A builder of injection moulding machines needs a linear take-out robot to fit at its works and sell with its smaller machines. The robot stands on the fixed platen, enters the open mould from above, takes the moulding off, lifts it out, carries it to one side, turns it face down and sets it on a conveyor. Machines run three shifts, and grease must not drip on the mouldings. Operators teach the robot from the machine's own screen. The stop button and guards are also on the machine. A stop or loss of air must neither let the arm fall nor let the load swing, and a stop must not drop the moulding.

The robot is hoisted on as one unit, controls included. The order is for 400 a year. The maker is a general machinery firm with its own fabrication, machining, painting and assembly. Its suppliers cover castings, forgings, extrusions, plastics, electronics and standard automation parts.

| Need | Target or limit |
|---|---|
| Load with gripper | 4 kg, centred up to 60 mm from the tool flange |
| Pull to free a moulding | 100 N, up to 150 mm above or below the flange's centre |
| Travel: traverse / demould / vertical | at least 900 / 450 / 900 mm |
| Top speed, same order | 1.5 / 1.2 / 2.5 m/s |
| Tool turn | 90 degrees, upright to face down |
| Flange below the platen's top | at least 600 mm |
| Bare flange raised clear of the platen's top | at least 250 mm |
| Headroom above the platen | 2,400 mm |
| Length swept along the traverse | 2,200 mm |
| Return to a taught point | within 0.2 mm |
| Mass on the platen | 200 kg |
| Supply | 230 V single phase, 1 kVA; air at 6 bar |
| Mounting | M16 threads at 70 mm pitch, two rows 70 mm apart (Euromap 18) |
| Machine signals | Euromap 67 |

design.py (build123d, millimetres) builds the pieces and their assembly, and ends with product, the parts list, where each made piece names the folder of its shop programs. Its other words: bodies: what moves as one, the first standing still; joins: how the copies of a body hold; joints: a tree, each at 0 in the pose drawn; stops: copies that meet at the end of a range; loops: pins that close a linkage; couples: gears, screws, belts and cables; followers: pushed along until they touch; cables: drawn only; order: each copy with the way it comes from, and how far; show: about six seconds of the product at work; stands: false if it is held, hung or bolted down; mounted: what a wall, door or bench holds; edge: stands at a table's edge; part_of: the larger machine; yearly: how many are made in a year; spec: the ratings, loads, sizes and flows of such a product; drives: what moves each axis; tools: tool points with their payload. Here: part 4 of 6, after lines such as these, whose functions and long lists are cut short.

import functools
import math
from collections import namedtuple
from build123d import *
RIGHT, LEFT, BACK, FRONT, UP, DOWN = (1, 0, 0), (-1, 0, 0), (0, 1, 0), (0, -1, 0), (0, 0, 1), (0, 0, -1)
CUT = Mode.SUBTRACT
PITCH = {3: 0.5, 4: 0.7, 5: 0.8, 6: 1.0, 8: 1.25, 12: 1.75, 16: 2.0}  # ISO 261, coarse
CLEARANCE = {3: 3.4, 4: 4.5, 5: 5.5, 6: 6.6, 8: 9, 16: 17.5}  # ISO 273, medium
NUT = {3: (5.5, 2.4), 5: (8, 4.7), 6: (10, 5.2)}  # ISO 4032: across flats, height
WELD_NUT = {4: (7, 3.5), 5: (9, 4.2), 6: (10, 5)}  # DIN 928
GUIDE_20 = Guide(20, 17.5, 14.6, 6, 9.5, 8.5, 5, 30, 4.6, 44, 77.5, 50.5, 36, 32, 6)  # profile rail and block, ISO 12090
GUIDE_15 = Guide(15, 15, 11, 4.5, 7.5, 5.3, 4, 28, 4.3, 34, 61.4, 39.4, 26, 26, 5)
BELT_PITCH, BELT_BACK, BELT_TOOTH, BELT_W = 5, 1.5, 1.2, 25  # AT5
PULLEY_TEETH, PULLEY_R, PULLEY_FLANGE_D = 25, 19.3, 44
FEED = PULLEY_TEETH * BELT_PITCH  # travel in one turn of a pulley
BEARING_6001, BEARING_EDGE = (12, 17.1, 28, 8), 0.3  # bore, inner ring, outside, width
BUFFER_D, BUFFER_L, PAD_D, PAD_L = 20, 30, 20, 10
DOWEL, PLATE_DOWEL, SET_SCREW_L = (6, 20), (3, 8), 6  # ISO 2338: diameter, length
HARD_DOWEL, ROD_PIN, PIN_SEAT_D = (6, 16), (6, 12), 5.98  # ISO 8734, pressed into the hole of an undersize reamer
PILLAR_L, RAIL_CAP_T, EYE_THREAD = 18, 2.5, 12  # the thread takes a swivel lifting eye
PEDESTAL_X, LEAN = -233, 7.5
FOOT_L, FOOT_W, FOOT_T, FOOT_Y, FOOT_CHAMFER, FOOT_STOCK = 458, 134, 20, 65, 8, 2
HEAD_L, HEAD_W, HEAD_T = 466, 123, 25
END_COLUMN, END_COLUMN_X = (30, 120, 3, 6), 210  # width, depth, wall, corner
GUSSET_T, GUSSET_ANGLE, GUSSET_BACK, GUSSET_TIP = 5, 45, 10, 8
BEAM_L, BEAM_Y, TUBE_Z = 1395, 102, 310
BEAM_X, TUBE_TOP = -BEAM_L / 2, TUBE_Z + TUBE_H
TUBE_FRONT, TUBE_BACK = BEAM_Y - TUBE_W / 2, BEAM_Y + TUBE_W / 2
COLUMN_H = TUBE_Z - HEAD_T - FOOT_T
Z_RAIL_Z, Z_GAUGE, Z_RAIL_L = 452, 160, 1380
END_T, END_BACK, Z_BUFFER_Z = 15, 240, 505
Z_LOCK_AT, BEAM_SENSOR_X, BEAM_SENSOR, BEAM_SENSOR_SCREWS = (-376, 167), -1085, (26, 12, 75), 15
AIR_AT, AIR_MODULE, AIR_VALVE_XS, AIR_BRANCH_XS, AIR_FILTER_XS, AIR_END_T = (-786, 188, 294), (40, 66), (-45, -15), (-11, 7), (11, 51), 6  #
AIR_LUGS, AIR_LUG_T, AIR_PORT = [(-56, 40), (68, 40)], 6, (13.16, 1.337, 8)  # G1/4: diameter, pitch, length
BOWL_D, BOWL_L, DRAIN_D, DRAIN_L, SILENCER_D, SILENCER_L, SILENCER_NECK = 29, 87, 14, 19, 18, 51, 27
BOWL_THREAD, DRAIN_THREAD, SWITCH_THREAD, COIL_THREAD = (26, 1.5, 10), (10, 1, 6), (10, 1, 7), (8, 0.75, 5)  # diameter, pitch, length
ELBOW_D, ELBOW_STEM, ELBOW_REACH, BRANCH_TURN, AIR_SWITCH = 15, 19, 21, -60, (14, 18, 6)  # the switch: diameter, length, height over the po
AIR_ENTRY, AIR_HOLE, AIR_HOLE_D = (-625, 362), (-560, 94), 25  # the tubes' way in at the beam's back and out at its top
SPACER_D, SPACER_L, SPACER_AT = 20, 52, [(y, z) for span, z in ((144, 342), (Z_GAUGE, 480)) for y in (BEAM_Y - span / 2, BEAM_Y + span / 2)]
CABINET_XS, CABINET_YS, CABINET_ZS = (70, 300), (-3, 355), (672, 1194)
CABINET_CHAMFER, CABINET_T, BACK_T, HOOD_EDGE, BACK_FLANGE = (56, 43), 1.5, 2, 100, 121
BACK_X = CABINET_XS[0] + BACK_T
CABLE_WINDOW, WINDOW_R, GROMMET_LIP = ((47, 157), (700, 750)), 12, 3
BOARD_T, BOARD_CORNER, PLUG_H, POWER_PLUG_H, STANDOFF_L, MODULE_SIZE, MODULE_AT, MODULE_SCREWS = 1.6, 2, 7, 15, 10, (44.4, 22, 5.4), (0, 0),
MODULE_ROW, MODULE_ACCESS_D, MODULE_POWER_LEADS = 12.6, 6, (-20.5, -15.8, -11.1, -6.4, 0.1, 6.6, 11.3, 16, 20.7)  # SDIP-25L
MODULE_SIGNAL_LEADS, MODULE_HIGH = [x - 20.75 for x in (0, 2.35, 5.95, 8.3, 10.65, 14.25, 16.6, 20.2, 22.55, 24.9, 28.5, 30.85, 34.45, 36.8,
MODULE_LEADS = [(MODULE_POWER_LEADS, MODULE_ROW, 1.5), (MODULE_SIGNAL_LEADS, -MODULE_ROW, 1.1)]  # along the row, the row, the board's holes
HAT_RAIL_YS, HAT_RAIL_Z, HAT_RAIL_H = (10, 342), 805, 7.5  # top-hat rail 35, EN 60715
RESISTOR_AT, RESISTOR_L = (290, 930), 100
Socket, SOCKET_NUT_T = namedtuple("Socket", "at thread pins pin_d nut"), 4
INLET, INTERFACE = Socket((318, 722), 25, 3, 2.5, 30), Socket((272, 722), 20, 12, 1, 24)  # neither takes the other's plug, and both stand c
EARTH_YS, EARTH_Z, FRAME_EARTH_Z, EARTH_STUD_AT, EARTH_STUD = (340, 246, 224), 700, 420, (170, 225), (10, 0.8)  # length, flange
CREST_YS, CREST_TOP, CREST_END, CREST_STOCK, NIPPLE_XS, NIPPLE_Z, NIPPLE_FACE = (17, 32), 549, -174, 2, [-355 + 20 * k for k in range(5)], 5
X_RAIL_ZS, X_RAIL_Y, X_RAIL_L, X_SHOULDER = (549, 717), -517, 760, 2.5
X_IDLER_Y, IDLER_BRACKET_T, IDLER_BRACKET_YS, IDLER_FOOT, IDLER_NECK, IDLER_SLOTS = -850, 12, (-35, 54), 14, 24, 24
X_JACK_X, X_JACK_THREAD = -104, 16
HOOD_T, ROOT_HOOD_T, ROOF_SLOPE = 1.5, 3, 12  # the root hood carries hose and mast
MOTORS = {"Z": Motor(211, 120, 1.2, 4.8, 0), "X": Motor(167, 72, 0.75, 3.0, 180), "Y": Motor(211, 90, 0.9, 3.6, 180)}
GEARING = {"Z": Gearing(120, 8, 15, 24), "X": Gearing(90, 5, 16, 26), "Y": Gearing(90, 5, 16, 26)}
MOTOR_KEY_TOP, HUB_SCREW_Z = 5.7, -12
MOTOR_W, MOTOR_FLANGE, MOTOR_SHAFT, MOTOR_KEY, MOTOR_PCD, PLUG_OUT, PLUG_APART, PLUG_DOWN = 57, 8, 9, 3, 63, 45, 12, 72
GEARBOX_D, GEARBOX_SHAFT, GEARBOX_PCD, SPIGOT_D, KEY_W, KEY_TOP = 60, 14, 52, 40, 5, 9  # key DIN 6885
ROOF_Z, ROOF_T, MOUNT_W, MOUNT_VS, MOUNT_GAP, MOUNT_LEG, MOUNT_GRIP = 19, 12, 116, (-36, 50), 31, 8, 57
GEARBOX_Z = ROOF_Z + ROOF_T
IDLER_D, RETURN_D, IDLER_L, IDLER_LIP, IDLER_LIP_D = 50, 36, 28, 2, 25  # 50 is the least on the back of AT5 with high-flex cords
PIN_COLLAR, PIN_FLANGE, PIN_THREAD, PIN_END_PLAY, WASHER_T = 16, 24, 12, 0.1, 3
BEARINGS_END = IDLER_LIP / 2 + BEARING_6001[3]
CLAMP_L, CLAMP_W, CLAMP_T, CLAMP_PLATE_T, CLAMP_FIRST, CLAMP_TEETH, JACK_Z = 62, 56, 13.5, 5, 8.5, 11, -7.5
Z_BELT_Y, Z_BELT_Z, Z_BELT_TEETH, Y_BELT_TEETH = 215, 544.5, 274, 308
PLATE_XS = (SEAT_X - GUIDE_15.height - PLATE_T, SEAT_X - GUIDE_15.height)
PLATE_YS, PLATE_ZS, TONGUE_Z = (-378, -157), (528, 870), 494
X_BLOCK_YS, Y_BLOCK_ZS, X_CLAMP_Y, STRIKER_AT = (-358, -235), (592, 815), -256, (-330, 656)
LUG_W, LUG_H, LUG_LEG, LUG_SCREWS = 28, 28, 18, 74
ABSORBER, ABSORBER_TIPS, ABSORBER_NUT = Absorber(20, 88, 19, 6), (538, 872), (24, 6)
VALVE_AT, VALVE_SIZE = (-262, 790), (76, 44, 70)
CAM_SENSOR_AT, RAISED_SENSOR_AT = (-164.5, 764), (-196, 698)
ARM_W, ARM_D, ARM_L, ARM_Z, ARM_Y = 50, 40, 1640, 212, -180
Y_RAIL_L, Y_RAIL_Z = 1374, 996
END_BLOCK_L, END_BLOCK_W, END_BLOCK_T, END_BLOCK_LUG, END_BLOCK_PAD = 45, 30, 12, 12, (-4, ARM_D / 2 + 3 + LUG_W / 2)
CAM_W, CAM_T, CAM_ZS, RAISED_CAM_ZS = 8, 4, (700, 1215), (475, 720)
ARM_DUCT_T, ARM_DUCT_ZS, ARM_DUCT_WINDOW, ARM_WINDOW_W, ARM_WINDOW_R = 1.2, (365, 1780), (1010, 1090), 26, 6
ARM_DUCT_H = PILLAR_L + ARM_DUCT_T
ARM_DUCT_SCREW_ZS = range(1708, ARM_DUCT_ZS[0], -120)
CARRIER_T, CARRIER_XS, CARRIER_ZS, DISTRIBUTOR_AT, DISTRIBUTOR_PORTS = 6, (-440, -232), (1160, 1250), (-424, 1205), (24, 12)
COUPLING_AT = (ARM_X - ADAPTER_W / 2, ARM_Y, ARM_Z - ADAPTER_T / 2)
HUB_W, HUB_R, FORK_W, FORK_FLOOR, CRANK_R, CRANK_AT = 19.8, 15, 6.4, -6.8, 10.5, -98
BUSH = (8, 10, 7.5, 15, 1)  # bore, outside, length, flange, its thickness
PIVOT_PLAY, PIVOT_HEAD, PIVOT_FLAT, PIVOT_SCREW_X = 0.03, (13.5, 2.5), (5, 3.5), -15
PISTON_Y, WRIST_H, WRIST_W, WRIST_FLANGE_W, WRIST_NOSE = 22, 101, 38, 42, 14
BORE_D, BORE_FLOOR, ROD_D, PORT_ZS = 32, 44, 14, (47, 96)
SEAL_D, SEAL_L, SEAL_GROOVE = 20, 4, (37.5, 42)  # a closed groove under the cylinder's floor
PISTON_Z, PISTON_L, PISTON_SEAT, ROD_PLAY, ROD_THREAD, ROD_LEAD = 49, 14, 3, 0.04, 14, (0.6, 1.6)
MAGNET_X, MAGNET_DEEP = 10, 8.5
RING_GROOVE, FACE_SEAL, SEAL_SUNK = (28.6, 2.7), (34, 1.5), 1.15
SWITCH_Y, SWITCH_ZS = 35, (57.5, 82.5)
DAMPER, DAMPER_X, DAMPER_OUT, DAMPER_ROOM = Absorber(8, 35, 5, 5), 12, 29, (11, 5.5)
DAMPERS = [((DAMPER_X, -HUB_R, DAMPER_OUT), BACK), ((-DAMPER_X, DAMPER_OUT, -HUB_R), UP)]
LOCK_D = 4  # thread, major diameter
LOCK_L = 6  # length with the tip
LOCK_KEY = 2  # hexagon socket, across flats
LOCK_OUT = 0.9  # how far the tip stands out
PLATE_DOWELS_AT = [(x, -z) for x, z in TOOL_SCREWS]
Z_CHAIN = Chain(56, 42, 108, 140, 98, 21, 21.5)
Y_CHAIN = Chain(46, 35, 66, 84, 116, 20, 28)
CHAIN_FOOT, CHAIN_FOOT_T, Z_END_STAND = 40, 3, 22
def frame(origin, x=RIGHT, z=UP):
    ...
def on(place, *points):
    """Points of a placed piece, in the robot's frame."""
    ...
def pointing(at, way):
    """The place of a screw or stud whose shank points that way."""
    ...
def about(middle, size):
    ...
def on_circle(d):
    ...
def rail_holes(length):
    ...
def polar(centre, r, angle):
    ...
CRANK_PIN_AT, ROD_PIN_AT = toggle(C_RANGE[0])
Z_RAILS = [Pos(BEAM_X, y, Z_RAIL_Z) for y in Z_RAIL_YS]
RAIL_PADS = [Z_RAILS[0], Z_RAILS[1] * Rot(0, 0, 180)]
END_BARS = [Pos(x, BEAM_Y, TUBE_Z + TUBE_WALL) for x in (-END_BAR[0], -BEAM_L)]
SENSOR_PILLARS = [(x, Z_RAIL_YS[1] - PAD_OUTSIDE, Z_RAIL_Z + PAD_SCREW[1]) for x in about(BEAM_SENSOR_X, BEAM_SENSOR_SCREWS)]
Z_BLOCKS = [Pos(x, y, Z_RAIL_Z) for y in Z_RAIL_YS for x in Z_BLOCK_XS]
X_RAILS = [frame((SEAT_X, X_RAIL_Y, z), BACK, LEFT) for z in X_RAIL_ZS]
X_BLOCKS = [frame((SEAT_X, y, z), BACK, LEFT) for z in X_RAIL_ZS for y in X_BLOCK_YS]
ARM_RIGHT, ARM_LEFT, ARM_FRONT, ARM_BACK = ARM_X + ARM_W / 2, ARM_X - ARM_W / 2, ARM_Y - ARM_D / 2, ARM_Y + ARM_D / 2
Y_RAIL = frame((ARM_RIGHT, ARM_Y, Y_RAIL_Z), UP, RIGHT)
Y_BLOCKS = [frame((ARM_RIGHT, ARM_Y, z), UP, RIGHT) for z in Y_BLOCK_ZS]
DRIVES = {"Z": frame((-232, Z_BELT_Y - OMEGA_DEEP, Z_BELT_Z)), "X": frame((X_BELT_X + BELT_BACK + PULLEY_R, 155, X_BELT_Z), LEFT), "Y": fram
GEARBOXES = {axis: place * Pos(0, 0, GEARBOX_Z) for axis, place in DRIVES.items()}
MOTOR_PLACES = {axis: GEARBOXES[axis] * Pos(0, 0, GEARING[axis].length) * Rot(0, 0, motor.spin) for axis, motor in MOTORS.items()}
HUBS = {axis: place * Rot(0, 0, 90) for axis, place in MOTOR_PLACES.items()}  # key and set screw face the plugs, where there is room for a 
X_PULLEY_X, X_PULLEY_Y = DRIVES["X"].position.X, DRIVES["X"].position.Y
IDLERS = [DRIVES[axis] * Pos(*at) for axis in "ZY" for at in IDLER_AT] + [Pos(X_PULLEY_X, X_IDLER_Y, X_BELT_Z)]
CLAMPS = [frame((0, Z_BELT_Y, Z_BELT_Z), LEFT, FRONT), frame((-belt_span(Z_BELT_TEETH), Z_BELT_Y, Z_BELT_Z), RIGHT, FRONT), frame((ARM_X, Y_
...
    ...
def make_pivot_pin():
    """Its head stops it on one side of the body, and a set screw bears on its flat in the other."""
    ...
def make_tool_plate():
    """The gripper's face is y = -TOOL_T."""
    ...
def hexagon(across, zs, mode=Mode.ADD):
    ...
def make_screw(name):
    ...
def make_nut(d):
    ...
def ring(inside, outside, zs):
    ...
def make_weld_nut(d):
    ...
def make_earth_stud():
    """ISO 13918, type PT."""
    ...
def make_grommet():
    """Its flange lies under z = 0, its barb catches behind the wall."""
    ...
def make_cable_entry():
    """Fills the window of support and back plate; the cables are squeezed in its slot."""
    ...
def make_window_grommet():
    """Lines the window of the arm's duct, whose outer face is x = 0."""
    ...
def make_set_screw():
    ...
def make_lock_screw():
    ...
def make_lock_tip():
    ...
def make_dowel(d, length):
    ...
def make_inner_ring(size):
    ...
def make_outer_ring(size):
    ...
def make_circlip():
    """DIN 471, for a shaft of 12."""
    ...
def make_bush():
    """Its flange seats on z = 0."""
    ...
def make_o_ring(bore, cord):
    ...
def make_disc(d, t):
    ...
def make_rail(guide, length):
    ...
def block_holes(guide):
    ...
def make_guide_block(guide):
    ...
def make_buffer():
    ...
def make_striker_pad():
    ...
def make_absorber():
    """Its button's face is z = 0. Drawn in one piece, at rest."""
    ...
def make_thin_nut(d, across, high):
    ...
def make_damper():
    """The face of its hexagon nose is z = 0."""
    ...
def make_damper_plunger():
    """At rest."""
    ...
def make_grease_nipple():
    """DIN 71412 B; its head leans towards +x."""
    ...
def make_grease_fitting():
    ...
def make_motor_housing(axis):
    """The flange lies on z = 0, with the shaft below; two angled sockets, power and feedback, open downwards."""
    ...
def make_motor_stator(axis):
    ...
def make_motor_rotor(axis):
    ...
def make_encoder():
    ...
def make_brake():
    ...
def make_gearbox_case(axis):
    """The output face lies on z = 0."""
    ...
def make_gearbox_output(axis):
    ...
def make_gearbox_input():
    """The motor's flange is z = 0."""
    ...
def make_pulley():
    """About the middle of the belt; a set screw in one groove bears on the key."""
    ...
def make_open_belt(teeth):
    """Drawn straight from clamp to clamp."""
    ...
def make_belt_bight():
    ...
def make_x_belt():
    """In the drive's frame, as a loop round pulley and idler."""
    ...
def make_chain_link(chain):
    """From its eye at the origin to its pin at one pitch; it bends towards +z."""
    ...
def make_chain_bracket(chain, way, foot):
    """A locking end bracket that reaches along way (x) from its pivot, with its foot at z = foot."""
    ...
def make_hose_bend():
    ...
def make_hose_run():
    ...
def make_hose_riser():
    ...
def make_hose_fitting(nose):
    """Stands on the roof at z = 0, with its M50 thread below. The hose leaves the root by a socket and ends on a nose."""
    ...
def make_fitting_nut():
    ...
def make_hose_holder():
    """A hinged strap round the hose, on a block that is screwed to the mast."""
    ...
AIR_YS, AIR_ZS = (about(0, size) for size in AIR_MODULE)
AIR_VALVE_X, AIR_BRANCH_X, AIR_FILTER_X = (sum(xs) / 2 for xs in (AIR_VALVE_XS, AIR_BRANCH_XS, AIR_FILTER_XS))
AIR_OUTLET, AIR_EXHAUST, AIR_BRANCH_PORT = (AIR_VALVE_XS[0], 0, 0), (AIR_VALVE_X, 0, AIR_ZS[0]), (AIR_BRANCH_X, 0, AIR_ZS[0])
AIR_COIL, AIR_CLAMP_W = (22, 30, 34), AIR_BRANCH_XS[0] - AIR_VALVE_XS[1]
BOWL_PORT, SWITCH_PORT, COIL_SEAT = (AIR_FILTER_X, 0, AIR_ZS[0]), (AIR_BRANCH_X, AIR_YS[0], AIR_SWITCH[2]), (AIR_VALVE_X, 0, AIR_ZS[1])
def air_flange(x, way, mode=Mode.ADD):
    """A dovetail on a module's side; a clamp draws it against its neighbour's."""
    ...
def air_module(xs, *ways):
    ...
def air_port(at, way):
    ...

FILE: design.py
def make_air_unit():
    """The clamps that draw the modules together, on their wall bracket."""
    wall = TUBE_BACK - AIR_AT[1]
    (x0, z), (x1, _) = AIR_LUGS
    with BuildPart() as frame_of_unit:
        prism("y", rounded((x0 - 8, x1 + 8), about(z, 30), 4), (wall, wall + AIR_LUG_T))
        for xs in ((AIR_VALVE_XS[1], AIR_BRANCH_XS[0]), (AIR_BRANCH_XS[1], AIR_FILTER_XS[0])):
            prism("x", rounded(AIR_YS, (AIR_ZS[0] + 8, AIR_ZS[1]), 4), xs)
            for x, way in zip(xs, (1, -1)):
                air_flange(x, way, CUT)
        drill([(x, wall, z) for x, z in AIR_LUGS], BACK, CLEARANCE[5], AIR_LUG_T)
    return frame_of_unit.part


def make_filter_regulator():
    """Its head, with the knob on top, a square gauge in front and the inlet plate on the right."""
    end = AIR_FILTER_XS[1] + AIR_END_T
    with BuildPart() as head:
        air_module(AIR_FILTER_XS, -1)
        prism("x", rounded(about(0, 34), about(0, 38), 6), (AIR_FILTER_XS[1], end))
        air_port((end, 0, 0), LEFT)
        drill([BOWL_PORT], UP, BOWL_THREAD[0], BOWL_THREAD[2] + 2)
        prism("y", rounded(about(AIR_FILTER_X - 4, 24), about(2, 24), 2), (AIR_YS[0], AIR_YS[0] - 4))
        prism("y", rounded(about(AIR_FILTER_X - 4, 18), about(2, 18), 1), (AIR_YS[0] - 3, AIR_YS[0] - 4), CUT)
        with Locations((AIR_FILTER_X, 0, AIR_ZS[1])):
            turned([(0, 0), (13, 0), (13, 12), (16, 12), (15, 46, 3), (0, 46)])
        block(about(AIR_FILTER_X + BOWL_D / 2 + 2, 4), about(0, 10), (AIR_ZS[0] - 24, AIR_ZS[0]))  # the slide that locks the bowl
    return head.part


def make_filter_bowl():
    r = BOWL_D / 2
    with BuildPart() as bowl:
        turned([(0, 0), (r, 0), (r, -26), (r - 1, -26), (r - 1, 9 - BOWL_L), (DRAIN_D / 2 + 2, -BOWL_L), (0, -BOWL_L)])
        rod([(0, 0, 0)], UP, BOWL_THREAD[0], BOWL_THREAD[2])
        drill([(0, 0, BOWL_THREAD[2])], DOWN, BOWL_THREAD[0] - 6, BOWL_L + BOWL_THREAD[2] - 9)
        drill([(0, 0, -BOWL_L)], UP, DRAIN_THREAD[0], 9)
    return bowl.part


def make_bowl_drain():
    r = DRAIN_D / 2
    with BuildPart() as drain:
        hexagon(DRAIN_D - 1, (-7, 0))
        rod([(0, 0, 0)], UP, DRAIN_THREAD[0], DRAIN_THREAD[2])
        turned([(1.5, -7), (r, -7), (r, -12), (r - 2, -DRAIN_L), (1.5, -DRAIN_L)])
    return drain.part


def make_air_branch():
    """Takes the ejector's air off ahead of the dump valve."""
    with BuildPart() as branch:
        air_module(AIR_BRANCH_XS, -1, 1)
        drill([SWITCH_PORT], BACK, SWITCH_THREAD[0], SWITCH_THREAD[2] + 2)
        air_port(AIR_BRANCH_PORT, UP)
    return branch.part


def make_pressure_switch():
    d, length, _ = AIR_SWITCH
    with BuildPart() as switch:
        rod([(0, 0, 0)], DOWN, SWITCH_THREAD[0], SWITCH_THREAD[2])
        hexagon(d, (0, 5))
        turned([(0, 5), (d / 2 - 0.5, 5), (d / 2 - 0.5, length - 6, 1), (3.5, length - 5), (3.5, length), (0, length)])
    return switch.part


def make_dump_valve():
    with BuildPart() as valve:
        air_module(AIR_VALVE_XS, 1)
        rod([COIL_SEAT], UP, COIL_THREAD[0], AIR_COIL[2] + COIL_THREAD[2])  # the armature's tube
        air_port(AIR_OUTLET, RIGHT)
        air_port(AIR_EXHAUST, UP)
    return valve.part


def make_valve_coil():
    """Its plug faces -x; a cap nut holds it on the armature's tube."""
    wide, deep, high = AIR_COIL
    with BuildPart() as coil:
        prism("z", window(wide, deep, 3), (0, high))
        rod([(0, 0, high)], UP, 14, 9)
        rod([(-wide / 2, 0, high / 2)], LEFT, 12, wide / 2)
        drill([(0, 0, 0)], UP, COIL_THREAD[0], high + COIL_THREAD[2] + 2)
    return coil.part


def air_stud():
    """G1/4, below z = 0."""
    rod([(0, 0, 0)], DOWN, AIR_PORT[0], AIR_PORT[2])


def make_exhaust_nipple():
    with BuildPart() as nipple:
        air_stud()
        hexagon(SILENCER_D - 2, (0, SILENCER_NECK))
        air_port((0, 0, SILENCER_NECK), DOWN)
        drill([(0, 0, SILENCER_NECK)], DOWN, 8, SILENCER_NECK + AIR_PORT[2])
    return nipple.part


def make_silencer():
    r = SILENCER_D / 2
    with BuildPart() as silencer:
        air_stud()
        turned([(0, 0), (r - 0.5, 0), (r - 0.5, 9), (r, 10), (r, SILENCER_L, 2), (0, SILENCER_L)])
        drill([(0, 0, -AIR_PORT[2])], UP, 8, SILENCER_L)
        with PolarLocations(r, 8):
            block((-1, 1), about(0, 2), (14, SILENCER_L - 7), CUT)
    return silencer.part


def make_air_elbow(tube):
    """A swivelling push-in elbow: its thread points to -z, its tube leaves along x through the release ring."""
    r = ELBOW_D / 2
    with BuildPart() as elbow:
        air_stud()
        hexagon(ELBOW_D, (0, 6))
        rod([(0, 0, 6)], UP, ELBOW_D - 3, ELBOW_STEM - 6)
        with Locations(Pos(0, 0, ELBOW_STEM) * Rot(0, 90, 0)):
            turned([(0, -r), (r, -r, 5), (r, ELBOW_REACH - 5), (r - 2, ELBOW_REACH - 5), (r - 2, ELBOW_REACH - 3), (r + 0.5, ELBOW_REACH - 3), (r + 0.5, ELBOW_REACH), (0, ELBOW_REACH)])
        drill([(0, 0, -AIR_PORT[2])], UP, 5, AIR_PORT[2] + ELBOW_STEM)
        drill([(-3, 0, ELBOW_STEM)], RIGHT, tube, ELBOW_REACH + 3)
    return elbow.part


def make_valve_manifold():
    """Its back lies on y = 0: a bistable 5/2 valve for the wrist with a pilot check valve in each line, and an ejector with its valve, blow-off valve and vacuum switch."""
    w, deep, high = VALVE_SIZE
    with BuildPart() as valves:
        block(about(0, w), (0, 18), about(0, high))
        block(about(0, w + 22), (0, 7), about(-20, 14))
        for k in range(4):
            block(about((k - 1.5) * w / 4, w / 4 - 2), (18, deep), (8 - high / 2, high / 2))
        drill([(s * (w / 2 + 6), 0, -20) for s in (-1, 1)], BACK, CLEARANCE[4], 7)
    return valves.part


def make_distributor():
    with BuildPart() as box:
        prism("y", rounded(about(0, 26), about(0, 82), 3), (-22, 0))
        drill([(0, 0, z) for z in (-34, 34)], FRONT, CLEARANCE[4], 22)
        drill([(0, -22, z) for z in DISTRIBUTOR_PORTS], BACK, 8, 8)
    return box.part


def make_sensor_plug():
    """An angled M8 plug: its thread points to -z, its cable leaves along x."""
    with BuildPart() as plug:
        rod([(0, 0, -7)], UP, 8, 7)
        rod([(0, 0, 0)], UP, 10, 18)
        rod([(0, 0, 13)], RIGHT, 8.5, 24)
    return plug.part


CAM_SENSOR_L = PLATE_XS[1] - ARM_RIGHT - CAM_T - 1.5


def make_cam_sensor():
    with BuildPart() as sensor:
        rod([(0, 0, 0)], DOWN, 8, CAM_SENSOR_L)
        hexagon(12, (0, 12))
        drill([(0, 0, 12)], DOWN, 8, 8)
    return sensor.part


def make_beam_sensor():
    """It stands on its pillars at y = 0; its active face, near the top, looks at the back of the saddle. That is aluminium, so it is a factor 1 type."""
    wide, thick, high = BEAM_SENSOR
    with BuildPart() as sensor:
        prism("y", rounded(about(0, wide), (-9, high - 9), 2), (0, thick))
        drill([(x, 0, 0) for x in about(0, BEAM_SENSOR_SCREWS)], BACK, CLEARANCE[4], thick)
    return sensor.part


def make_wrist_switch():
    with BuildPart() as switch:
        block((0, 6), (-18, 4), about(0, 8))
        drill([(0, 0, 0)], RIGHT, CLEARANCE[3], 6)
    return switch.part


def make_throttle_elbow():
    """Its M5 thread points to -z, its tube leaves along x."""
    with BuildPart() as elbow:
        turned([(1, -4), (2.5, -4), (2.5, 0), (4.8, 0), (4.8, 16), (3, 16), (3, 21), (0, 21), (0, 10), (1, 10)])
        rod([(0, 0, 10)], RIGHT, 10.5, 18)
        drill([(0, 0, 10)], RIGHT, 3, 18)
        drill([(8, 0, 10)], RIGHT, 6, 10)
    return elbow.part


def make_tool_coupling():
    """Its solid M5 stud points to -z; the vacuum line comes in along x, and the gripper's tube plugs into the other end."""
    with BuildPart() as coupling:
        turned([(0, -5), (2.5, -5), (2.5, 0), (4.8, 0), (4.8, 10), (0, 10)])
        rod([(-18, 0, 10)], RIGHT, 10.5, 36)
        drill([(-18, 0, 10)], RIGHT, 4, 36)
        drill([(x, 0, 10) for x in (-18, 8)], RIGHT, 6, 10)
    return coupling.part


def make_standoff(d, across, length, deep):
    with BuildPart() as post:
        hexagon(across, (0, length))
        rod([(0, 0, 0)], DOWN, d, 6)
        drill([(0, 0, length)], DOWN, d, deep)
    return post.part


def make_power_module():
    """SDIP-25L: its back lies on the heat sink at z = 0; the board rests on the shoulders of its leads, which pass through."""
    length, width, thick = MODULE_SIZE
    with BuildPart() as module:
        block(about(0, length), about(0, width), (0, thick))
        for xs, y, d in MODULE_LEADS:
            with Locations(*((x, y, 0) for x in xs)):
                block(about(0, d + 0.5), (0, -math.copysign(MODULE_ROW - width / 2, y)), (2.6, 3.1))
                block(about(0, d + 0.5), about(0, 0.5), (2.6, STANDOFF_L))
                block(about(0, d - 0.3), about(0, 0.5), (STANDOFF_L, MODULE_HIGH))
        drill([(s * MODULE_SCREWS / 2, 0, 0) for s in (-1, 1)], UP, CLEARANCE[3], thick)
    return module.part


def make_hat_rail():
    half = [(12.5, 1), (12.5, HAT_RAIL_H), (17.5, HAT_RAIL_H), (17.5, HAT_RAIL_H - 1), (13.5, HAT_RAIL_H - 1), (13.5, 0)]
    with BuildPart() as rail:
        prism("y", [(x, z) for z, x in half] + [(x, -z) for z, x in half[::-1]], HAT_RAIL_YS)
        with datum(BACK_X, 0, HAT_RAIL_Z):
            clear_for("hat rail")
    return rail.part


def make_hat_unit(name):
    """A case with terminal steps above and below; its two hooks catch behind the rail's lips."""
    _, width, high, deep, pitch = HAT_UNITS[name]
    x = HAT_RAIL_H
    half = [(x, 17.5), (x - 1, 17.5), (x - 1, 16.9), (x - 3, 17.5), (x - 3, high / 2), (0.7 * deep, high / 2), (0.7 * deep, high / 2 - 16), (deep, high / 2 - 16)]
    with BuildPart() as unit:
        prism("y", half + [(x, -z) for x, z in half[::-1]], (0, width))
        drill([(0.7 * deep, k * pitch, s * (high / 2 - 8)) for k in range(1, round(width / pitch)) for s in (-1, 1)], LEFT, pitch / 2 + 1, 5)
    return unit.part


def make_resistor():
    with BuildPart() as resistor:
        block((0, 2), about(0, RESISTOR_L), about(0, 40))
        block((0, 21), about(0, RESISTOR_L - 26), about(0, 40))
        drill([(0, s * (RESISTOR_L / 2 - 6), 0) for s in (-1, 1)], RIGHT, CLEARANCE[4], 2)
    return resistor.part


def make_socket(socket):
    """A keyed panel socket; the panel's outer face is z = 0."""
    r = socket.thread / 2
    with BuildPart() as shell:
        turned([(0, -14), (r, -14), (r, 0), (r + 4.5, 0), (r + 4.5, 4), (r + 1, 4), (r + 1, 24), (r - 1.5, 24), (r - 1.5, 8), (0, 8)])
        block((r - 3, r - 0.5), about(0, 2.5), (8, 24))
        rod([(*polar((0, 0), 5.5, 360 * (k + 0.5) / socket.pins), 8) for k in range(socket.pins)], UP, socket.pin_d, 10)
    return shell.part


def make_earth_lug():
    with BuildPart() as lug:
        rod([(0, 0, 0)], UP, 10, 1)
        block((0, 18), about(0, 5), (0, 1))
        rod([(9, 0, 2.5)], RIGHT, 5, 10)
        drill([(0, 0, 0)], UP, 5.3, 1)
    return lug.part


# ================================================================ the robot, as it stands
PLATEN = Pos(0, 0, FIX["platen"].length - FOOT_T)  # the foot's screws reach down into the moulding machine's platen
COLUMN_Y = BEAM_Y - COLUMN_H / 2 * math.tan(math.radians(LEAN))
COLUMNS = [Pos(PEDESTAL_X + x, COLUMN_Y, FOOT_T + COLUMN_H / 2) * Rot(-LEAN, 0, 0) for x in (0, -END_COLUMN_X, END_COLUMN_X)]
GUSSET = COLUMNS[0] * Pos(BAY_END, COLUMN_FRONT + GUSSET_BACK, COLUMN_H / 2 / math.cos(math.radians(LEAN)) + (COLUMN_FRONT + GUSSET_BACK) * math.tan(math.radians(LEAN))) * Rot(LEAN - GUSSET_ANGLE, 0, 0)
AIR_UNIT = Pos(*AIR_AT)
BOWL, AIR_COIL_PLACE, AIR_SWITCH_PLACE = (AIR_UNIT * place for place in (Pos(*BOWL_PORT), Pos(*COIL_SEAT), pointing(SWITCH_PORT, BACK)))
EXHAUST, OUTLET_ELBOW, BRANCH_ELBOW = (AIR_UNIT * place for place in (pointing(AIR_EXHAUST, UP), frame(AIR_OUTLET, FRONT, LEFT), frame(AIR_BRANCH_PORT, (*polar((0, 0), 1, BRANCH_TURN), 0), DOWN)))
GROMMETS = [frame((AIR_ENTRY[0], TUBE_BACK, AIR_ENTRY[1]), RIGHT, FRONT), frame((*AIR_HOLE, TUBE_TOP), RIGHT, DOWN)]
PISTON, CRANK_PIN, ROD_EYE = WRIST * Pos(0, PISTON_Y, PISTON_Z), WRIST * Pos(0, *CRANK_PIN_AT), WRIST * Pos(0, *ROD_PIN_AT)
TOGGLE_LINK = frame(CRANK_PIN.position, ROD_EYE.position - CRANK_PIN.position, RIGHT)
DAMPER_PLACES = [WRIST * pointing(at, way) for at, way in DAMPERS]
PLUNGERS = [DAMPER_PLACES[0] * Pos(0, 0, -DAMPER.stroke), DAMPER_PLACES[1]]  # the upright tool holds the first one in
WRIST_SIDES = [WRIST * frame((0, 0, 0), UP, way) for way in (RIGHT, LEFT)]
IDLER_BEARINGS = [place * Pos(0, 0, z) for place in IDLERS for z in (-BEARINGS_END, IDLER_LIP / 2)]
SOCKETS = [frame((CABINET_XS[0], *socket.at), UP, LEFT) for socket in (INLET, INTERFACE)]
CAM_SENSORS = [frame((PLATE_XS[1], *CAM_SENSOR_AT), DOWN, RIGHT), frame((PLATE_XS[1], *RAISED_SENSOR_AT), BACK, RIGHT)]
BEAM_SENSOR_AT = (BEAM_SENSOR_X, SENSOR_PILLARS[0][1] + PILLAR_L, SENSOR_PILLARS[0][2])
COUPLING = frame(COUPLING_AT, UP, LEFT)
DISTRIBUTOR = Pos(DISTRIBUTOR_AT[0], ARM_BACK, DISTRIBUTOR_AT[1])
SENSOR_PLUGS = [*(place * Pos(0, 0, 12) for place in CAM_SENSORS), *(DISTRIBUTOR * frame((0, -22, z), way, FRONT) for z, way in zip(DISTRIBUTOR_PORTS, (UP, (-0.8, 0, 0.6))))]
ELBOWS = [WRIST * frame((WRIST_FLANGE_W / 2, PISTON_Y, z), BACK, RIGHT) for z in PORT_ZS]
SET_SCREWS = [DRIVES[axis] * frame((0, KEY_TOP + SET_SCREW_L, 0), UP, BACK) for axis in "ZYX"] + [HUBS[axis] * frame((0, MOTOR_KEY_TOP + SET_SCREW_L, HUB_SCREW_Z), UP, BACK) for axis in "ZYX"]
SET_SCREWS.append(WRIST * pointing((PIVOT_SCREW_X, -PIVOT_FLAT[1] - SET_SCREW_L, 0), BACK))
JACK_NUTS = [*(CLAMPS[k] * frame((0, 0, JACK_Z), UP, LEFT) for k in (1, 3)), pointing((X_JACK_X, X_IDLER_Y + IDLER_BRACKET_YS[1], X_JACK_Z), FRONT)]
STUD = Pos(*EARTH_STUD_AT, CABINET_ZS[0] + CABINET_T)
EARTH_LUGS = [frame((x - 1, y, z), way, RIGHT) for key, way in (("earth", UP), ("frame earth", UP), ("sink earth", BACK)) for x, y, z in FIX[key].seats] + [STUD * frame((0, 0, EARTH_STUD[1]), LEFT)]
hat_place = lambda name, shift=0: Pos(BACK_X, HAT_UNITS[name][0] + shift, HAT_RAIL_Z)
encoder_place = lambda axis: MOTOR_PLACES[axis] * Pos(0, 0, MOTORS[axis].length - 36)
half_sunk = lambda dowel, *groups: [pointing(at, way) * Pos(0, 0, -dowel[1] / 2) for points, way in groups for at in points]

if __name__ == "__main__":
    end_column, rail_pad, spacer, servo_board = make_end_column(), make_rail_pad(), make_support_spacer(), make_servo_board()
    idler_roller, idler_pin, buffer_block, belt_clamp, stop_lug = make_idler_roller(), make_idler_pin(), make_buffer_block(), make_belt_clamp(), make_stop_lug()
    z_rail, x_rail, block_20, block_15 = make_rail(GUIDE_20, Z_RAIL_L), make_rail(GUIDE_15, X_RAIL_L), make_guide_block(GUIDE_20), make_guide_block(GUIDE_15)
    gearbox_input, encoder, pulley, bight = make_gearbox_input(), make_encoder(), make_pulley(), make_belt_bight()
    z_link, y_link, hose_bend, hose_run = make_chain_link(Z_CHAIN), make_chain_link(Y_CHAIN), make_hose_bend(), make_hose_run()
    copies_at = lambda places, piece: [place * piece for place in places]
    screws = lambda name: copies_at(screw_places(name), make_screw(name))
    assembly = Compound(children=[
        Pos(PEDESTAL_X, FOOT_Y, 0) * make_foot_plate(),  # Foot plate-1
        COLUMNS[0] * make_middle_column(),  # Middle column-1
        *copies_at(COLUMNS[1:], end_column),  # End column
        GUSSET * make_pedestal_gusset(),  # Pedestal gusset-1
        Pos(PEDESTAL_X, BEAM_Y, TUBE_Z - HEAD_T) * make_head_plate(),  # Head plate-1
        Pos(*TUBE_AT) * make_beam_tube(),  # Beam tube-1
        *copies_at(RAIL_PADS, rail_pad),  # Rail pad
        *copies_at(END_BARS, make_end_bar()),  # End bar
        Pos(*END_AT) * make_near_end_plate(),  # Near end plate-1
        Pos(-BEAM_L - END_T, *END_AT[1:]) * make_far_end_plate(),  # Far end plate-1
        Pos(*CLAMP_GUIDE_AT) * make_clamp_guide(),  # Clamp guide-1
        Pos(*GUTTER_AT) * make_gutter(),  # Gutter-1
        Pos(*PANEL_AT) * make_back_panel(),  # Back panel-1
        Pos(*DUCT_AT) * make_cable_duct(),  # Cable duct-1
        *copies_at(GROMMETS, make_grommet()),  # Grommet
        AIR_UNIT * make_air_unit(),  # Air unit-1
        AIR_UNIT * make_filter_regulator(),  # Filter regulator-1
        BOWL * make_filter_bowl(),  # Filter bowl-1
        BOWL * Pos(0, 0, -BOWL_L) * make_bowl_drain(),  # Bowl drain-1
        AIR_UNIT * make_air_branch(),  # Air branch-1
        AIR_SWITCH_PLACE * make_pressure_switch(),  # Pressure switch-1
        AIR_UNIT * make_dump_valve(),  # Dump valve-1
        AIR_COIL_PLACE * make_valve_coil(),  # Valve coil-1
        EXHAUST * make_exhaust_nipple(),  # Exhaust nipple-1
        EXHAUST * Pos(0, 0, SILENCER_NECK) * make_silencer(),  # Silencer-1
        OUTLET_ELBOW * make_air_elbow(8),  # Outlet elbow-1
        BRANCH_ELBOW * make_air_elbow(6),  # Branch elbow-1
        *copies_at(Z_RAILS, z_rail),  # Z rail
        *copies_at(Z_BLOCKS, block_20),  # Z block
        *copies_at(BUFFERS, make_buffer()),  # Buffer
        Pos(*BEAM_SENSOR_AT) * make_beam_sensor(),  # Beam sensor-1
        *copies_at([frame((END_T, *at), UP, RIGHT) for at in SPACER_AT], spacer),  # Support spacer
        Pos(*SUPPORT_AT) * make_cabinet_support(),  # Cabinet support-1
        Pos(*COVER_AT) * make_lower_cover(),  # Lower cover-1
        Pos(*CABINET_AT) * make_back_plate(),  # Back plate-1
        *copies_at(weld_nut_places(4), make_weld_nut(4)),  # Weld nut M4
        *copies_at(weld_nut_places(5), make_weld_nut(5)),  # Weld nut M5
        *copies_at(weld_nut_places(6), make_weld_nut(6)),  # Weld nut M6
        Pos(CABINET_XS[0], *(sum(span) / 2 for span in CABLE_WINDOW)) * make_cable_entry(),  # Cable entry-1
        Pos(*CABINET_AT) * make_cabinet_hood(),  # Cabinet hood-1
        Pos(*CABINET_AT) * make_cabinet_floor(),  # Cabinet floor-1
        Pos(*CABINET_AT[:2], CABINET_ZS[1] - CABINET_T) * make_cabinet_lid(),  # Cabinet lid-1
        STUD * make_earth_stud(),  # Earth stud-1
        Pos(*SINK_AT) * make_heat_sink(),  # Heat sink-1
        *copies_at(MODULES, make_power_module()),  # Power module
        *copies_at([pointing(p, LEFT) for p in SERVO_POSTS + CONTROL_POSTS], make_standoff(3, 5.5, STANDOFF_L, 6)),  # Standoff
        *copies_at([pointing((x - BACK_T, y, z), RIGHT) for x, y, z in CONTROL_POSTS], make_nut(3)),  # Nut M3
        *copies_at(SERVO_BOARDS, servo_board),  # Servo board
        CONTROL_PLACE * make_control_board(),  # Control board-1

        Pos(BACK_X, 0, HAT_RAIL_Z) * make_hat_rail(),  # Hat rail-1
        hat_place("Power supply") * make_hat_unit("Power supply"),  # Power supply-1
        hat_place("Bus module") * make_hat_unit("Bus module"),  # Bus module-1
        *copies_at([hat_place("Contactor", k * CONTACTOR_APART) for k in (0, 1)], make_hat_unit("Contactor")),  # Contactor
        hat_place("Safety relay") * make_hat_unit("Safety relay"),  # Safety relay-1
        hat_place("Mains filter") * make_hat_unit("Mains filter"),  # Mains filter-1
        hat_place("Circuit breaker") * make_hat_unit("Circuit breaker"),  # Circuit breaker-1
        Pos(BACK_X, *RESISTOR_AT) * make_resistor(),  # Braking resistor-1
        SOCKETS[0] * make_socket(INLET),  # Mains socket-1
        SOCKETS[1] * make_socket(INTERFACE),  # Machine socket-1
        SOCKETS[0] * Pos(0, 0, -BACK_T - SOCKET_NUT_T) * make_thin_nut(INLET.thread, INLET.nut, SOCKET_NUT_T),  # Mains socket nut-1
        SOCKETS[1] * Pos(0, 0, -BACK_T - SOCKET_NUT_T) * make_thin_nut(INTERFACE.thread, INTERFACE.nut, SOCKET_NUT_T),  # Machine socket nut-1
        *copies_at(EARTH_LUGS, make_earth_lug()),  # Earth lug
        Pos(*SADDLE_AT) * make_saddle(),  # Saddle-1
        *copies_at([frame((x, CREST_YS[0], NIPPLE_Z), DOWN, FRONT) for x in NIPPLE_XS], make_grease_nipple()),  # Grease nipple
        *copies_at([pointing((x, CREST_YS[1], NIPPLE_Z), FRONT) for x in NIPPLE_XS], make_grease_fitting()),  # Grease fitting
        *copies_at(half_sunk(DOWEL, (DOWELS, DOWN), (X_DATUMS, LEFT), (Y_DATUMS, RIGHT), (LUG_DOWELS, FRONT)), make_dowel(*DOWEL)),  # Dowel
        Pos(*CANTILEVER_AT) * make_cantilever(),  # Cantilever-1
        Pos(*X_GUTTER_AT) * make_cantilever_gutter(),  # Cantilever gutter-1
        *copies_at(X_RAILS, x_rail),  # X rail
        *copies_at(X_BLOCKS, block_15),  # X block
        IDLERS[4] * Pos(0, 0, ROOF_Z) * make_idler_bracket(),  # Idler bracket-1
        *copies_at(BUFFER_BLOCKS, buffer_block),  # Buffer block
        Pos(*TOWER_AT) * make_chain_tower(),  # Chain tower-1
        Pos(*ROOT_HOOD_AT) * make_root_hood(),  # Root hood-1
        Pos(*ROOT_HOOD_AT) * make_root_hood_front(),  # Root hood front-1
        MAST * make_mast(),  # Mast-1
        HOLDER * make_hose_holder(),  # Hose holder-1
        DRIVES["Z"] * make_z_drive_mount(),  # Z drive mount-1
        DRIVES["X"] * make_x_drive_mount(),  # X drive mount-1
        DRIVES["Y"] * make_y_drive_mount(),  # Y drive mount-1
        GEARBOXES["Z"] * make_gearbox_case("Z"),  # Z gearbox case-1
        GEARBOXES["Z"] * make_gearbox_output("Z"),  # Z gearbox output-1
        HUBS["Z"] * gearbox_input,  # Z gearbox input-1
        MOTOR_PLACES["Z"] * make_motor_housing("Z"),  # Z motor housing-1
        MOTOR_PLACES["Z"] * make_motor_stator("Z"),  # Z motor stator-1
        HUBS["Z"] * make_motor_rotor("Z"),  # Z motor rotor-1
        encoder_place("Z") * encoder,  # Z motor encoder-1
        GEARBOXES["X"] * make_gearbox_case("X"),  # X gearbox case-1
        GEARBOXES["X"] * make_gearbox_output("X"),  # X gearbox output-1
        HUBS["X"] * gearbox_input,  # X gearbox input-1
        MOTOR_PLACES["X"] * make_motor_housing("X"),  # X motor housing-1
        MOTOR_PLACES["X"] * make_motor_stator("X"),  # X motor stator-1
        HUBS["X"] * make_motor_rotor("X"),  # X motor rotor-1
        encoder_place("X") * encoder,  # X motor encoder-1
        GEARBOXES["Y"] * make_gearbox_case("Y"),  # Y gearbox case-1
        GEARBOXES["Y"] * make_gearbox_output("Y"),  # Y gearbox output-1
        HUBS["Y"] * gearbox_input,  # Y gearbox input-1
        MOTOR_PLACES["Y"] * make_motor_housing("Y"),  # Y motor housing-1
        MOTOR_PLACES["Y"] * make_motor_stator("Y"),  # Y motor stator-1
        HUBS["Y"] * make_motor_rotor("Y"),  # Y motor rotor-1
        encoder_place("Y") * encoder,  # Y motor encoder-1
        *copies_at([DRIVES[axis] for axis in "ZYX"], pulley),  # Pulley
        *copies_at(SET_SCREWS, make_set_screw()),  # Set screw
        MOTOR_PLACES["Y"] * Pos(0, 0, MOTORS["Y"].stack + 44) * make_brake(),  # Y motor brake-1
        *copies_at(IDLERS[:4], idler_roller),  # Idler roller
        IDLERS[4] * make_return_roller(),  # Return roller-1
        *copies_at(IDLERS, idler_pin),  # Idler pin
        *copies_at(IDLER_BEARINGS, make_inner_ring(BEARING_6001)),  # Idler bearing inner
        *copies_at(IDLER_BEARINGS, make_outer_ring(BEARING_6001)),  # Idler bearing outer
        *copies_at(IDLERS, ring(BEARING_6001[0] + 0.1, PIN_COLLAR, about(0, IDLER_LIP))),  # Spacer ring
        *copies_at([place * Pos(0, 0, -BEARINGS_END - 1) for place in IDLERS], make_circlip()),  # Circlip
        *copies_at([place * Pos(0, 0, GEARBOX_Z) for place in IDLERS], ring(6.4, 17, (0, WASHER_T))),  # Washer
        CLAMPS[0] * make_open_belt(Z_BELT_TEETH),  # Z belt-1
        DRIVES["Z"] * bight,  # Z belt bight-1
        CLAMPS[2] * make_open_belt(Y_BELT_TEETH),  # Y belt-1
        DRIVES["Y"] * bight,  # Y belt bight-1
        DRIVES["X"] * make_x_belt(),  # X belt-1
        *copies_at(CLAMPS, belt_clamp),  # Belt clamp
        *copies_at(CLAMPS[::2], make_clamp_plate()),  # Clamp plate
        *copies_at(CLAMPS[1::2], make_tension_plate()),  # Tension plate
        *copies_at(JACK_NUTS, make_nut(6)),  # Nut M6
        *copies_at([MAST * Pos(*at, -ROOT_HOOD_T - NUT[5][1]) for at in MAST_HOLES[:2]] + [EARTH_LUGS[-1] * Pos(0, 0, 1)], make_nut(5)),  # Nut M5
        Pos(*PLATE_AT) * make_carriage_plate(),  # Carriage plate-1
        *copies_at(Y_BLOCKS, block_20),  # Y block
        *copies_at(LUGS, stop_lug),  # Stop lug
        *copies_at([pointing((*ABSORBER_AT, z), way) for z, way in zip(ABSORBER_TIPS, (UP, DOWN))] + END_ABSORBERS, make_absorber()),  # Shock absorber
        *copies_at([pointing((*ABSORBER_AT, z - s * LUG_H / 2), (0, 0, s)) for z, s in zip(Y_BLOCK_ZS, (1, -1))] + END_NUTS, make_thin_nut(ABSORBER.thread, *ABSORBER_NUT)),  # Absorber nut
        Pos(*HOOD_AT) * make_chain_plate(),  # Chain plate-1
        Pos(*HOOD_AT) * make_carriage_hood(),  # Carriage hood-1
        Pos(*HOOD_AT) * make_carriage_hood_front(),  # Carriage hood front-1
        Pos(VALVE_AT[0], PLATE_YS[0], VALVE_AT[1]) * make_valve_manifold(),  # Valve manifold-1
        *copies_at(CAM_SENSORS, make_cam_sensor()),  # Cam sensor
        *copies_at(SENSOR_PLUGS, make_sensor_plug()),  # Sensor plug
        Pos(*ARM_AT) * make_arm_profile(),  # Arm profile-1
        Y_RAIL * make_rail(GUIDE_20, Y_RAIL_L),  # Y rail-1
        *copies_at([Y_RAIL * Pos(x, 0, GUIDE_20.rail_h - RAIL_CAP_T) for x in rail_holes(Y_RAIL_L)], make_disc(GUIDE_20.head, RAIL_CAP_T)),  # Rail cap
        Pos(*CAP_AT) * make_top_cap(),  # Top cap-1
        END_BLOCKS[0] * make_upper_end_block(),  # Upper end block-1
        END_BLOCKS[1] * make_lower_end_block(),  # Lower end block-1
        *copies_at([pointing(on(place, END_BLOCK_PAD)[0], way) for place, way in zip(END_BLOCKS, (UP, DOWN))], make_striker_pad()),  # Striker pad
        *copies_at(half_sunk(HARD_DOWEL, (STOP_DOWELS + [CRANK_PIN.position], RIGHT)), make_dowel(*HARD_DOWEL)),  # Hard dowel
        Pos(*ANCHOR_AT) * make_tension_anchor(),  # Tension anchor-1
        Pos(*CAM_AT) * make_cam_strip(),  # Cam strip-1
        Pos(*RAISED_CAM_AT) * make_raised_cam(),  # Raised cam-1
        Pos(*ARM_DUCT_AT) * make_arm_duct(),  # Arm duct-1
        Pos(*ARM_TRAY_AT) * make_arm_tray(),  # Arm tray-1
        Pos(ARM_LEFT - ARM_DUCT_H, ARM_Y, sum(ARM_DUCT_WINDOW) / 2) * make_window_grommet(),  # Window grommet-1
        *copies_at([pointing(at, FRONT) for at in SENSOR_PILLARS] + [pointing((ARM_LEFT, ARM_Y, z), RIGHT) for z in ARM_DUCT_SCREW_ZS], make_standoff(4, 7, PILLAR_L, 10)),  # Pillar
        Pos(*CARRIER_AT) * make_chain_carrier(),  # Chain carrier-1
        DISTRIBUTOR * make_distributor(),  # Distributor-1
        Pos(*ARM_AT) * make_wrist_adapter(),  # Wrist adapter-1
        WRIST * make_wrist_body(),  # Wrist body-1
        WRIST * Pos(0, PISTON_Y, WRIST_H - SEAL_SUNK / 2) * make_o_ring(*FACE_SEAL),  # Cover seal-1
        WRIST * Pos(0, PISTON_Y, SEAL_GROOVE[0]) * ring(ROD_D - 0.6, SEAL_D + 0.3, (0, SEAL_L)),  # Rod seal-1
        PISTON * make_piston(),  # Piston-1
        PISTON * Pos(0, 0, PISTON_L / 2) * make_o_ring(28.5, 2),  # Piston seal-1
        PISTON * Pos(MAGNET_X, 0, PISTON_L - MAGNET_DEEP) * make_disc(6, 3),  # Magnet-1
        WRIST * Pos(0, PISTON_Y, 0) * make_piston_rod(),  # Piston rod-1
        *copies_at(half_sunk(ROD_PIN, ([ROD_EYE.position], RIGHT)), make_dowel(*ROD_PIN)),  # Rod pin
        TOGGLE_LINK * make_toggle_link(),  # Toggle link-1
        WRIST * make_crank_hub(),  # Crank hub-1
        *copies_at([side * Pos(0, 0, HUB_W / 2) for side in WRIST_SIDES], make_bush()),  # Bush
        WRIST_SIDES[0] * make_pivot_pin(),  # Pivot pin-1
        *copies_at(DAMPER_PLACES, make_damper()),  # Damper
        *copies_at(PLUNGERS, make_damper_plunger()),  # Damper plunger
        *copies_at(LOCK_SCREWS, make_lock_screw()),  # Lock screw
        *copies_at(LOCK_SCREWS, make_lock_tip()),  # Lock screw tip
        *copies_at([WRIST * Pos(WRIST_W / 2, SWITCH_Y, z) for z in SWITCH_ZS], make_wrist_switch()),  # Wrist switch
        *copies_at(ELBOWS, make_throttle_elbow()),  # Throttle elbow
        COUPLING * make_tool_coupling(),  # Tool coupling-1
        WRIST * Pos(0, -HUB_R, 0) * make_tool_plate(),  # Tool plate-1
        *copies_at(half_sunk(PLATE_DOWEL, (on(WRIST, *((x, -HUB_R, z) for x, z in PLATE_DOWELS_AT)), BACK), *zip(ADAPTER_DOWELS, (DOWN, UP))), make_dowel(*PLATE_DOWEL)),  # Plate dowel
        Z_CHAIN_ROOT * make_chain_bracket(Z_CHAIN, -1, -Z_CHAIN.stand),  # Z chain root-1
        *copies_at(Z_LINKS, z_link),  # Z chain link
        Z_CHAIN_END * make_chain_bracket(Z_CHAIN, 1, Z_END_STAND),  # Z chain end-1
        Y_CHAIN_ROOT * make_chain_bracket(Y_CHAIN, -1, -Y_CHAIN.stand),  # Y chain root-1
        *copies_at(Y_LINKS, y_link),  # Y chain link
        Y_CHAIN_END * make_chain_bracket(Y_CHAIN, 1, -Y_END_STAND),  # Y chain end-1
        FITTINGS[0] * make_hose_fitting(False),  # Root fitting-1
        HOSE_PLANE * make_hose_riser(),  # Hose riser-1
        *copies_at(HOSE_BENDS, hose_bend),  # Hose bend
        *copies_at(HOSE_RUNS, hose_run),  # Hose run
        FITTINGS[1] * make_hose_fitting(True),  # Carriage fitting-1
        *copies_at([place * Pos(0, 0, -t) for place, t in zip(FITTINGS, (ROOT_HOOD_T, HOOD_T))], make_fitting_nut()),  # Fitting nut
        *screws("Button screw M4x8"),  # Button screw M4x8
        *screws("Button screw M4x10"),  # Button screw M4x10
        *screws("Button screw M5x8"),  # Button screw M5x8
        *screws("Button screw M5x10"),  # Button screw M5x10
        *screws("Button screw M5x16"),  # Button screw M5x16
        *screws("Button screw M5x20"),  # Button screw M5x20
        *screws("Button screw M6x12"),  # Button screw M6x12
        *screws("Button screw M6x16"),  # Button screw M6x16
        *screws("Cap screw M3x6"),  # Cap screw M3x6
        *screws("Cap screw M3x8"),  # Cap screw M3x8
        *screws("Cap screw M3x10"),  # Cap screw M3x10
        *screws("Cap screw M4x10"),  # Cap screw M4x10
        *screws("Cap screw M4x12"),  # Cap screw M4x12
        *screws("Cap screw M4x16"),  # Cap screw M4x16
        *screws("Cap screw M4x20"),  # Cap screw M4x20
        *screws("Cap screw M4x30"),  # Cap screw M4x30
        *screws("Cap screw M5x8"),  # Cap screw M5x8
        *screws("Cap screw M5x10"),  # Cap screw M5x10
        *screws("Cap screw M5x12"),  # Cap screw M5x12
        *screws("Cap screw M5x16"),  # Cap screw M5x16
        *screws("Cap screw M5x20"),  # Cap screw M5x20
        *screws("Cap screw M5x30"),  # Cap screw M5x30
        *screws("Cap screw M6x12"),  # Cap screw M6x12
        *screws("Cap screw M6x16"),  # Cap screw M6x16
        *screws("Cap screw M6x25"),  # Cap screw M6x25
        *screws("Cap screw M6x40"),  # Cap screw M6x40
        *screws("Cap screw M6x50"),  # Cap screw M6x50
        *screws("Cap screw M6x60"),  # Cap screw M6x60
        *screws("Cap screw M6x70"),  # Cap screw M6x70
        *screws("Cap screw M8x35"),  # Cap screw M8x35
        *screws("Cap screw M8x45"),  # Cap screw M8x45
        *screws("Cap screw M8x65"),  # Cap screw M8x65
        *screws("Cap screw M16x45"),  # Cap screw M16x45
        *screws("Hex screw M6x25"),  # Hex screw M6x25
    ])
    for copy in assembly.children:
        copy.move(PLATEN)


# ================================================================ pieces
GREY, DARK, GREEN, BLACK, BRIGHT, ZINC = "#c9cfcf paint", "#5a6064 paint", "#00a580 paint", "#1d1d1f paint", "aluminium", "zinc steel"
PLATE, SHEET, ALLOY, EXTRUSION = "mild steel S235", "steel DC01", "aluminium 6061-T6", "aluminium 6063-T6"
MADE = {
    (PLATE, GREY): ["Foot plate", "Middle column", "End column", "Pedestal gusset", "Head plate", "Beam tube", "Rail pad", "End bar", "Near end plate", "Far end plate", "Clamp guide", "Cabinet support", "Support spacer"],
    (PLATE, ZINC): ["Chain tower", "Chain plate", "Clamp plate", "Cam strip", "Raised cam", "Top cap"],
    (PLATE, "blackened steel"): ["Tension plate"],
    (SHEET, GREY): ["Gutter", "Lower cover", "Back plate", "Cabinet hood", "Cabinet lid", "Cabinet floor"],
    (SHEET, DARK): ["Root hood", "Root hood front", "Carriage hood", "Carriage hood front"],
    (SHEET, GREEN): ["Back panel"],
    ("galvanised steel DX51D", ZINC): ["Cable duct"],
    ("aluminium 5052-H32", BRIGHT): ["Arm duct", "Chain carrier", "Cantilever gutter", "Arm tray"],
    ("stainless spring steel 301", "stainless steel"): ["Mast"],
    ("steel C45", "steel"): ["Pivot pin"],
    ("steel C45", "chrome"): ["Piston rod"],
    ("steel C45", "blackened steel"): ["Tension anchor", "Idler bracket", "Crank hub"],
    ("alloy steel 42CrMo4", "blackened steel"): ["Idler pin", "Upper end block", "Lower end block"],
    ("phosphor bronze", "bronze"): ["Toggle link"],
    ("aluminium A356", GREY): ["Cantilever", "Saddle"],
    (ALLOY, BRIGHT): ["Z drive mount", "X drive mount", "Y drive mount", "Idler roller", "Return roller", "Buffer block", "Belt clamp", "Carriage plate", "Stop lug", "Wrist adapter", "Piston"],
    (ALLOY, "#1d1d1f anodised"): ["Wrist body", "Tool plate"],
    (EXTRUSION, BRIGHT): ["Heat sink", "Arm profile"],
    ("FR4", "green plastic"): ["Servo board", "Control board"],
}
PIECES = {name: {"folder": name.lower().replace(" ", "_"), "material": material, "finish": finish} for (material, finish), names in MADE.items() for name in names}


def buy(names, what, material, finish, grams, threads=()):
    for name in names.split(", "):
        PIECES[name] = {"bought": what, "material": material, "finish": finish, "grams": grams, **({"threads": list(threads)} if threads else {})}


def threads(male, d, points, way, depth, pitch=None):
    return [{"male": male, "d": d, "pitch": pitch or PITCH[d], "from": list(p), "to": list(Vector(p) + Vector(way) * depth)} for p in points]


ORIGIN = [(0, 0, 0)]
for name in dict.fromkeys(map(screw_name, FIX.values())):
    kind, _, size = name.split()
    PIECES[name] = {"bought": f"{dict(Cap='ISO4762', Button='ISO7380', Hex='ISO4017')[kind]} {size}", **({} if kind == "Cap" else {"finish": ZINC})}
PIECES["Cap screw M16x45"]["hosted"] = True
PIECES.update({f"Nut M{d}": {"bought": f"ISO4032 M{d}"} for d in NUT})
PIECES.update({name: {"bought": f"ISO2338 {d}x{length}"} for name, (d, length) in (("Dowel", DOWEL), ("Plate dowel", PLATE_DOWEL))})
PIECES["Set screw"] = {"bought": f"ISO4026 M4x{SET_SCREW_L}"}
for name, (d, length), grams in (("Hard dowel", HARD_DOWEL, 3.55), ("Rod pin", ROD_PIN, 2.65)):
    buy(name, f"hardened dowel pin {d} m6 x {length}, steel, ISO 8734", "hardened steel, 60 HRC", "ground steel", grams)
for name, material, finish, grams, thread in (("Lock screw", "steel, 45H", "black steel", 0.3, threads(True, LOCK_D, [(0, 0, LOCK_OUT)], UP, LOCK_L - LOCK_OUT)), ("Lock screw tip", "brass", "brass", 0.046, ())):
    buy(name, f"set screw with brass tip M{LOCK_D} x {LOCK_L}, socket {LOCK_KEY}", material, finish, grams, thread)
for axis, guide, length, kilonewtons, per_mm, grams in (("Z", GUIDE_20, Z_RAIL_L, 17.8, 2.21, 300), ("X", GUIDE_15, X_RAIL_L, 11.4, 1.45, 180), ("Y", GUIDE_20, Y_RAIL_L, 17.8, 2.21, 300)):
    what = f"profile rail and carriage {guide.rail_w}, standard, {length} long, {kilonewtons} kN"
    buy(f"{axis} rail", what, "steel", "steel", round(per_mm * length))
    buy(f"{axis} block", what, "steel", "blackened steel" if axis == "Z" else "steel", grams, threads(False, guide.screw, block_holes(guide), DOWN, guide.deep))
buy("Rail cap", f"hole cap for profile rail {GUIDE_20.rail_w}", "POM", "#8d9296 plastic", 0.2)
for axis, motor in MOTORS.items():
    what = f"servo motor {MOTOR_W} square for {axis}, 325 V, {motor.stall} N m, {motor.peak} N m peak, 6000 rpm, with geared multiturn absolute encoder" + (" and 24 V 10 W holding brake of 2.2 N m" if axis == "Y" else "")
    buy(f"{axis} motor housing", what, "aluminium", BLACK, round(2.6 * motor.length))
    buy(f"{axis} motor stator", what, "steel", "copper", 8 * motor.stack)
    buy(f"{axis} motor rotor", what, "steel", "steel", 5 * motor.stack)
    buy(f"{axis} motor encoder", what, "plastic", "black plastic", 45)
    if axis == "Y":
        buy("Y motor brake", what, "steel", "steel", 200)
for axis, (length, ratio, rated, peak) in GEARING.items():
    what = f"planetary gearbox {GEARBOX_D} for {axis}, {ratio}:1, {rated} N m, {peak} N m peak, with reinforced output bearing"
    buy(f"{axis} gearbox case", what, "steel", BLACK, 5 * length, threads(False, 5, [(*at, 0) for at in on_circle(GEARBOX_PCD)], UP, 10) + threads(False, 4, [(*at, length) for at in on_circle(MOTOR_PCD)], DOWN, 10))
    buy(f"{axis} gearbox output", what, "steel", "steel", 4 * length)
    buy(f"{axis} gearbox input", what, "steel", "steel", 110, threads(False, 4, [(0, MOTOR_KEY_TOP + 0.2, HUB_SCREW_Z)], BACK, SET_SCREW_L))
buy("Pulley", f"timing pulley AT5, {PULLEY_TEETH} teeth, for a belt of {BELT_W}, bore {GEARBOX_SHAFT} with keyway", "aluminium", BRIGHT, 85, threads(False, 4, [(0, KEY_TOP + 0.3, 0)], BACK, PULLEY_R - KEY_TOP - 1.5))
BELT = f"timing belt {BELT_W} AT5, high-strength teeth of 44 N a cm, high-flex steel cords"
for axis, length, grams in (("Z", 1495, 110), ("Y", 1665, 125)):
    buy(f"{axis} belt", f"{BELT}, one length of {length}", "TPU", "#38383a plastic", grams)
    buy(f"{axis} belt bight", f"{BELT}, one length of {length}", "TPU", "#38383a plastic", 12)
buy("X belt", f"{BELT}, endless, {2 * (X_PULLEY_Y - X_IDLER_Y) + FEED:.0f} long", "TPU", "#38383a plastic", 170)
PIECES["Idler bearing inner"] = PIECES["Idler bearing outer"] = {"bought": "BEARING 6001"}
buy("Bush", "flanged composite bush {} x {} x {}, flange {}".format(*BUSH), "steel", "steel", 2.33)
buy("Washer", f"heavy washer DIN 7349, 6.4 x 17 x {WASHER_T}", "steel", ZINC, 4.6)
for d, grams in ((4, 1.0), (5, 2.0), (6, 2.8)):
    buy(f"Weld nut M{d}", f"square weld nut DIN 928, thread {d}", "steel", "steel", grams, threads(False, d, ORIGIN, UP, WELD_NUT[d][1]))
buy("Earth stud", f"weld stud M5 x {EARTH_STUD[0]}, ISO 13918", "steel", "copper", 1.6, threads(True, 5, [(0, 0, EARTH_STUD[1])], UP, EARTH_STUD[0] - EARTH_STUD[1]))
buy("Spacer ring", f"spacer ring {BEARING_6001[0]} x {PIN_COLLAR} x {IDLER_LIP}", "steel", "steel", 1.4)
buy("Pillar", f"aluminium pillar M4, {PILLAR_L} long, with stud", "aluminium", BRIGHT, 1.9, threads(True, 4, ORIGIN, DOWN, 6) + threads(False, 4, [(0, 0, PILLAR_L)], DOWN, 10))

buy("Grommet", f"cable grommet for a hole of {AIR_HOLE_D}", "rubber EPDM", "black rubber", 2.2)
buy("Window grommet", "edge grommet for a window 80 x 26", "rubber EPDM", "black rubber", 1.8)
buy("Cable entry", "split cable entry grommet with strain relief, for a window 110 x 50", "rubber EPDM", "black rubber", 50)
buy("Circlip", "shaft circlip DIN 471 12 x 1, groove 11.5 x 1.1", "spring steel", "blackened steel", 0.5)
buy("Grease nipple", "cone grease nipple, 45 degrees, with M6 thread", "steel", ZINC, 6, threads(True, 6, ORIGIN, DOWN, 5.5))
buy("Grease fitting", "push-in fitting M6 for 4 mm grease line", "brass", "nickel", 9, threads(True, 6, ORIGIN, DOWN, 6))
buy("Standoff", f"brass board pillar M3, {STANDOFF_L} long, with stud", "brass", "brass", 2.23, threads(True, 3, ORIGIN, DOWN, 6) + threads(False, 3, [(0, 0, STANDOFF_L)], DOWN, 6))
buy("Buffer", f"parabolic buffer {BUFFER_D} x {BUFFER_L} with M6 stud", "rubber", "black rubber", 11, threads(True, 6, ORIGIN, DOWN, 12))
buy("Striker pad", f"hardened rest pad {PAD_D} x {PAD_L} with M6 stud", "hardened steel", "blackened steel", 27, threads(True, 6, ORIGIN, DOWN, END_BLOCK_LUG))
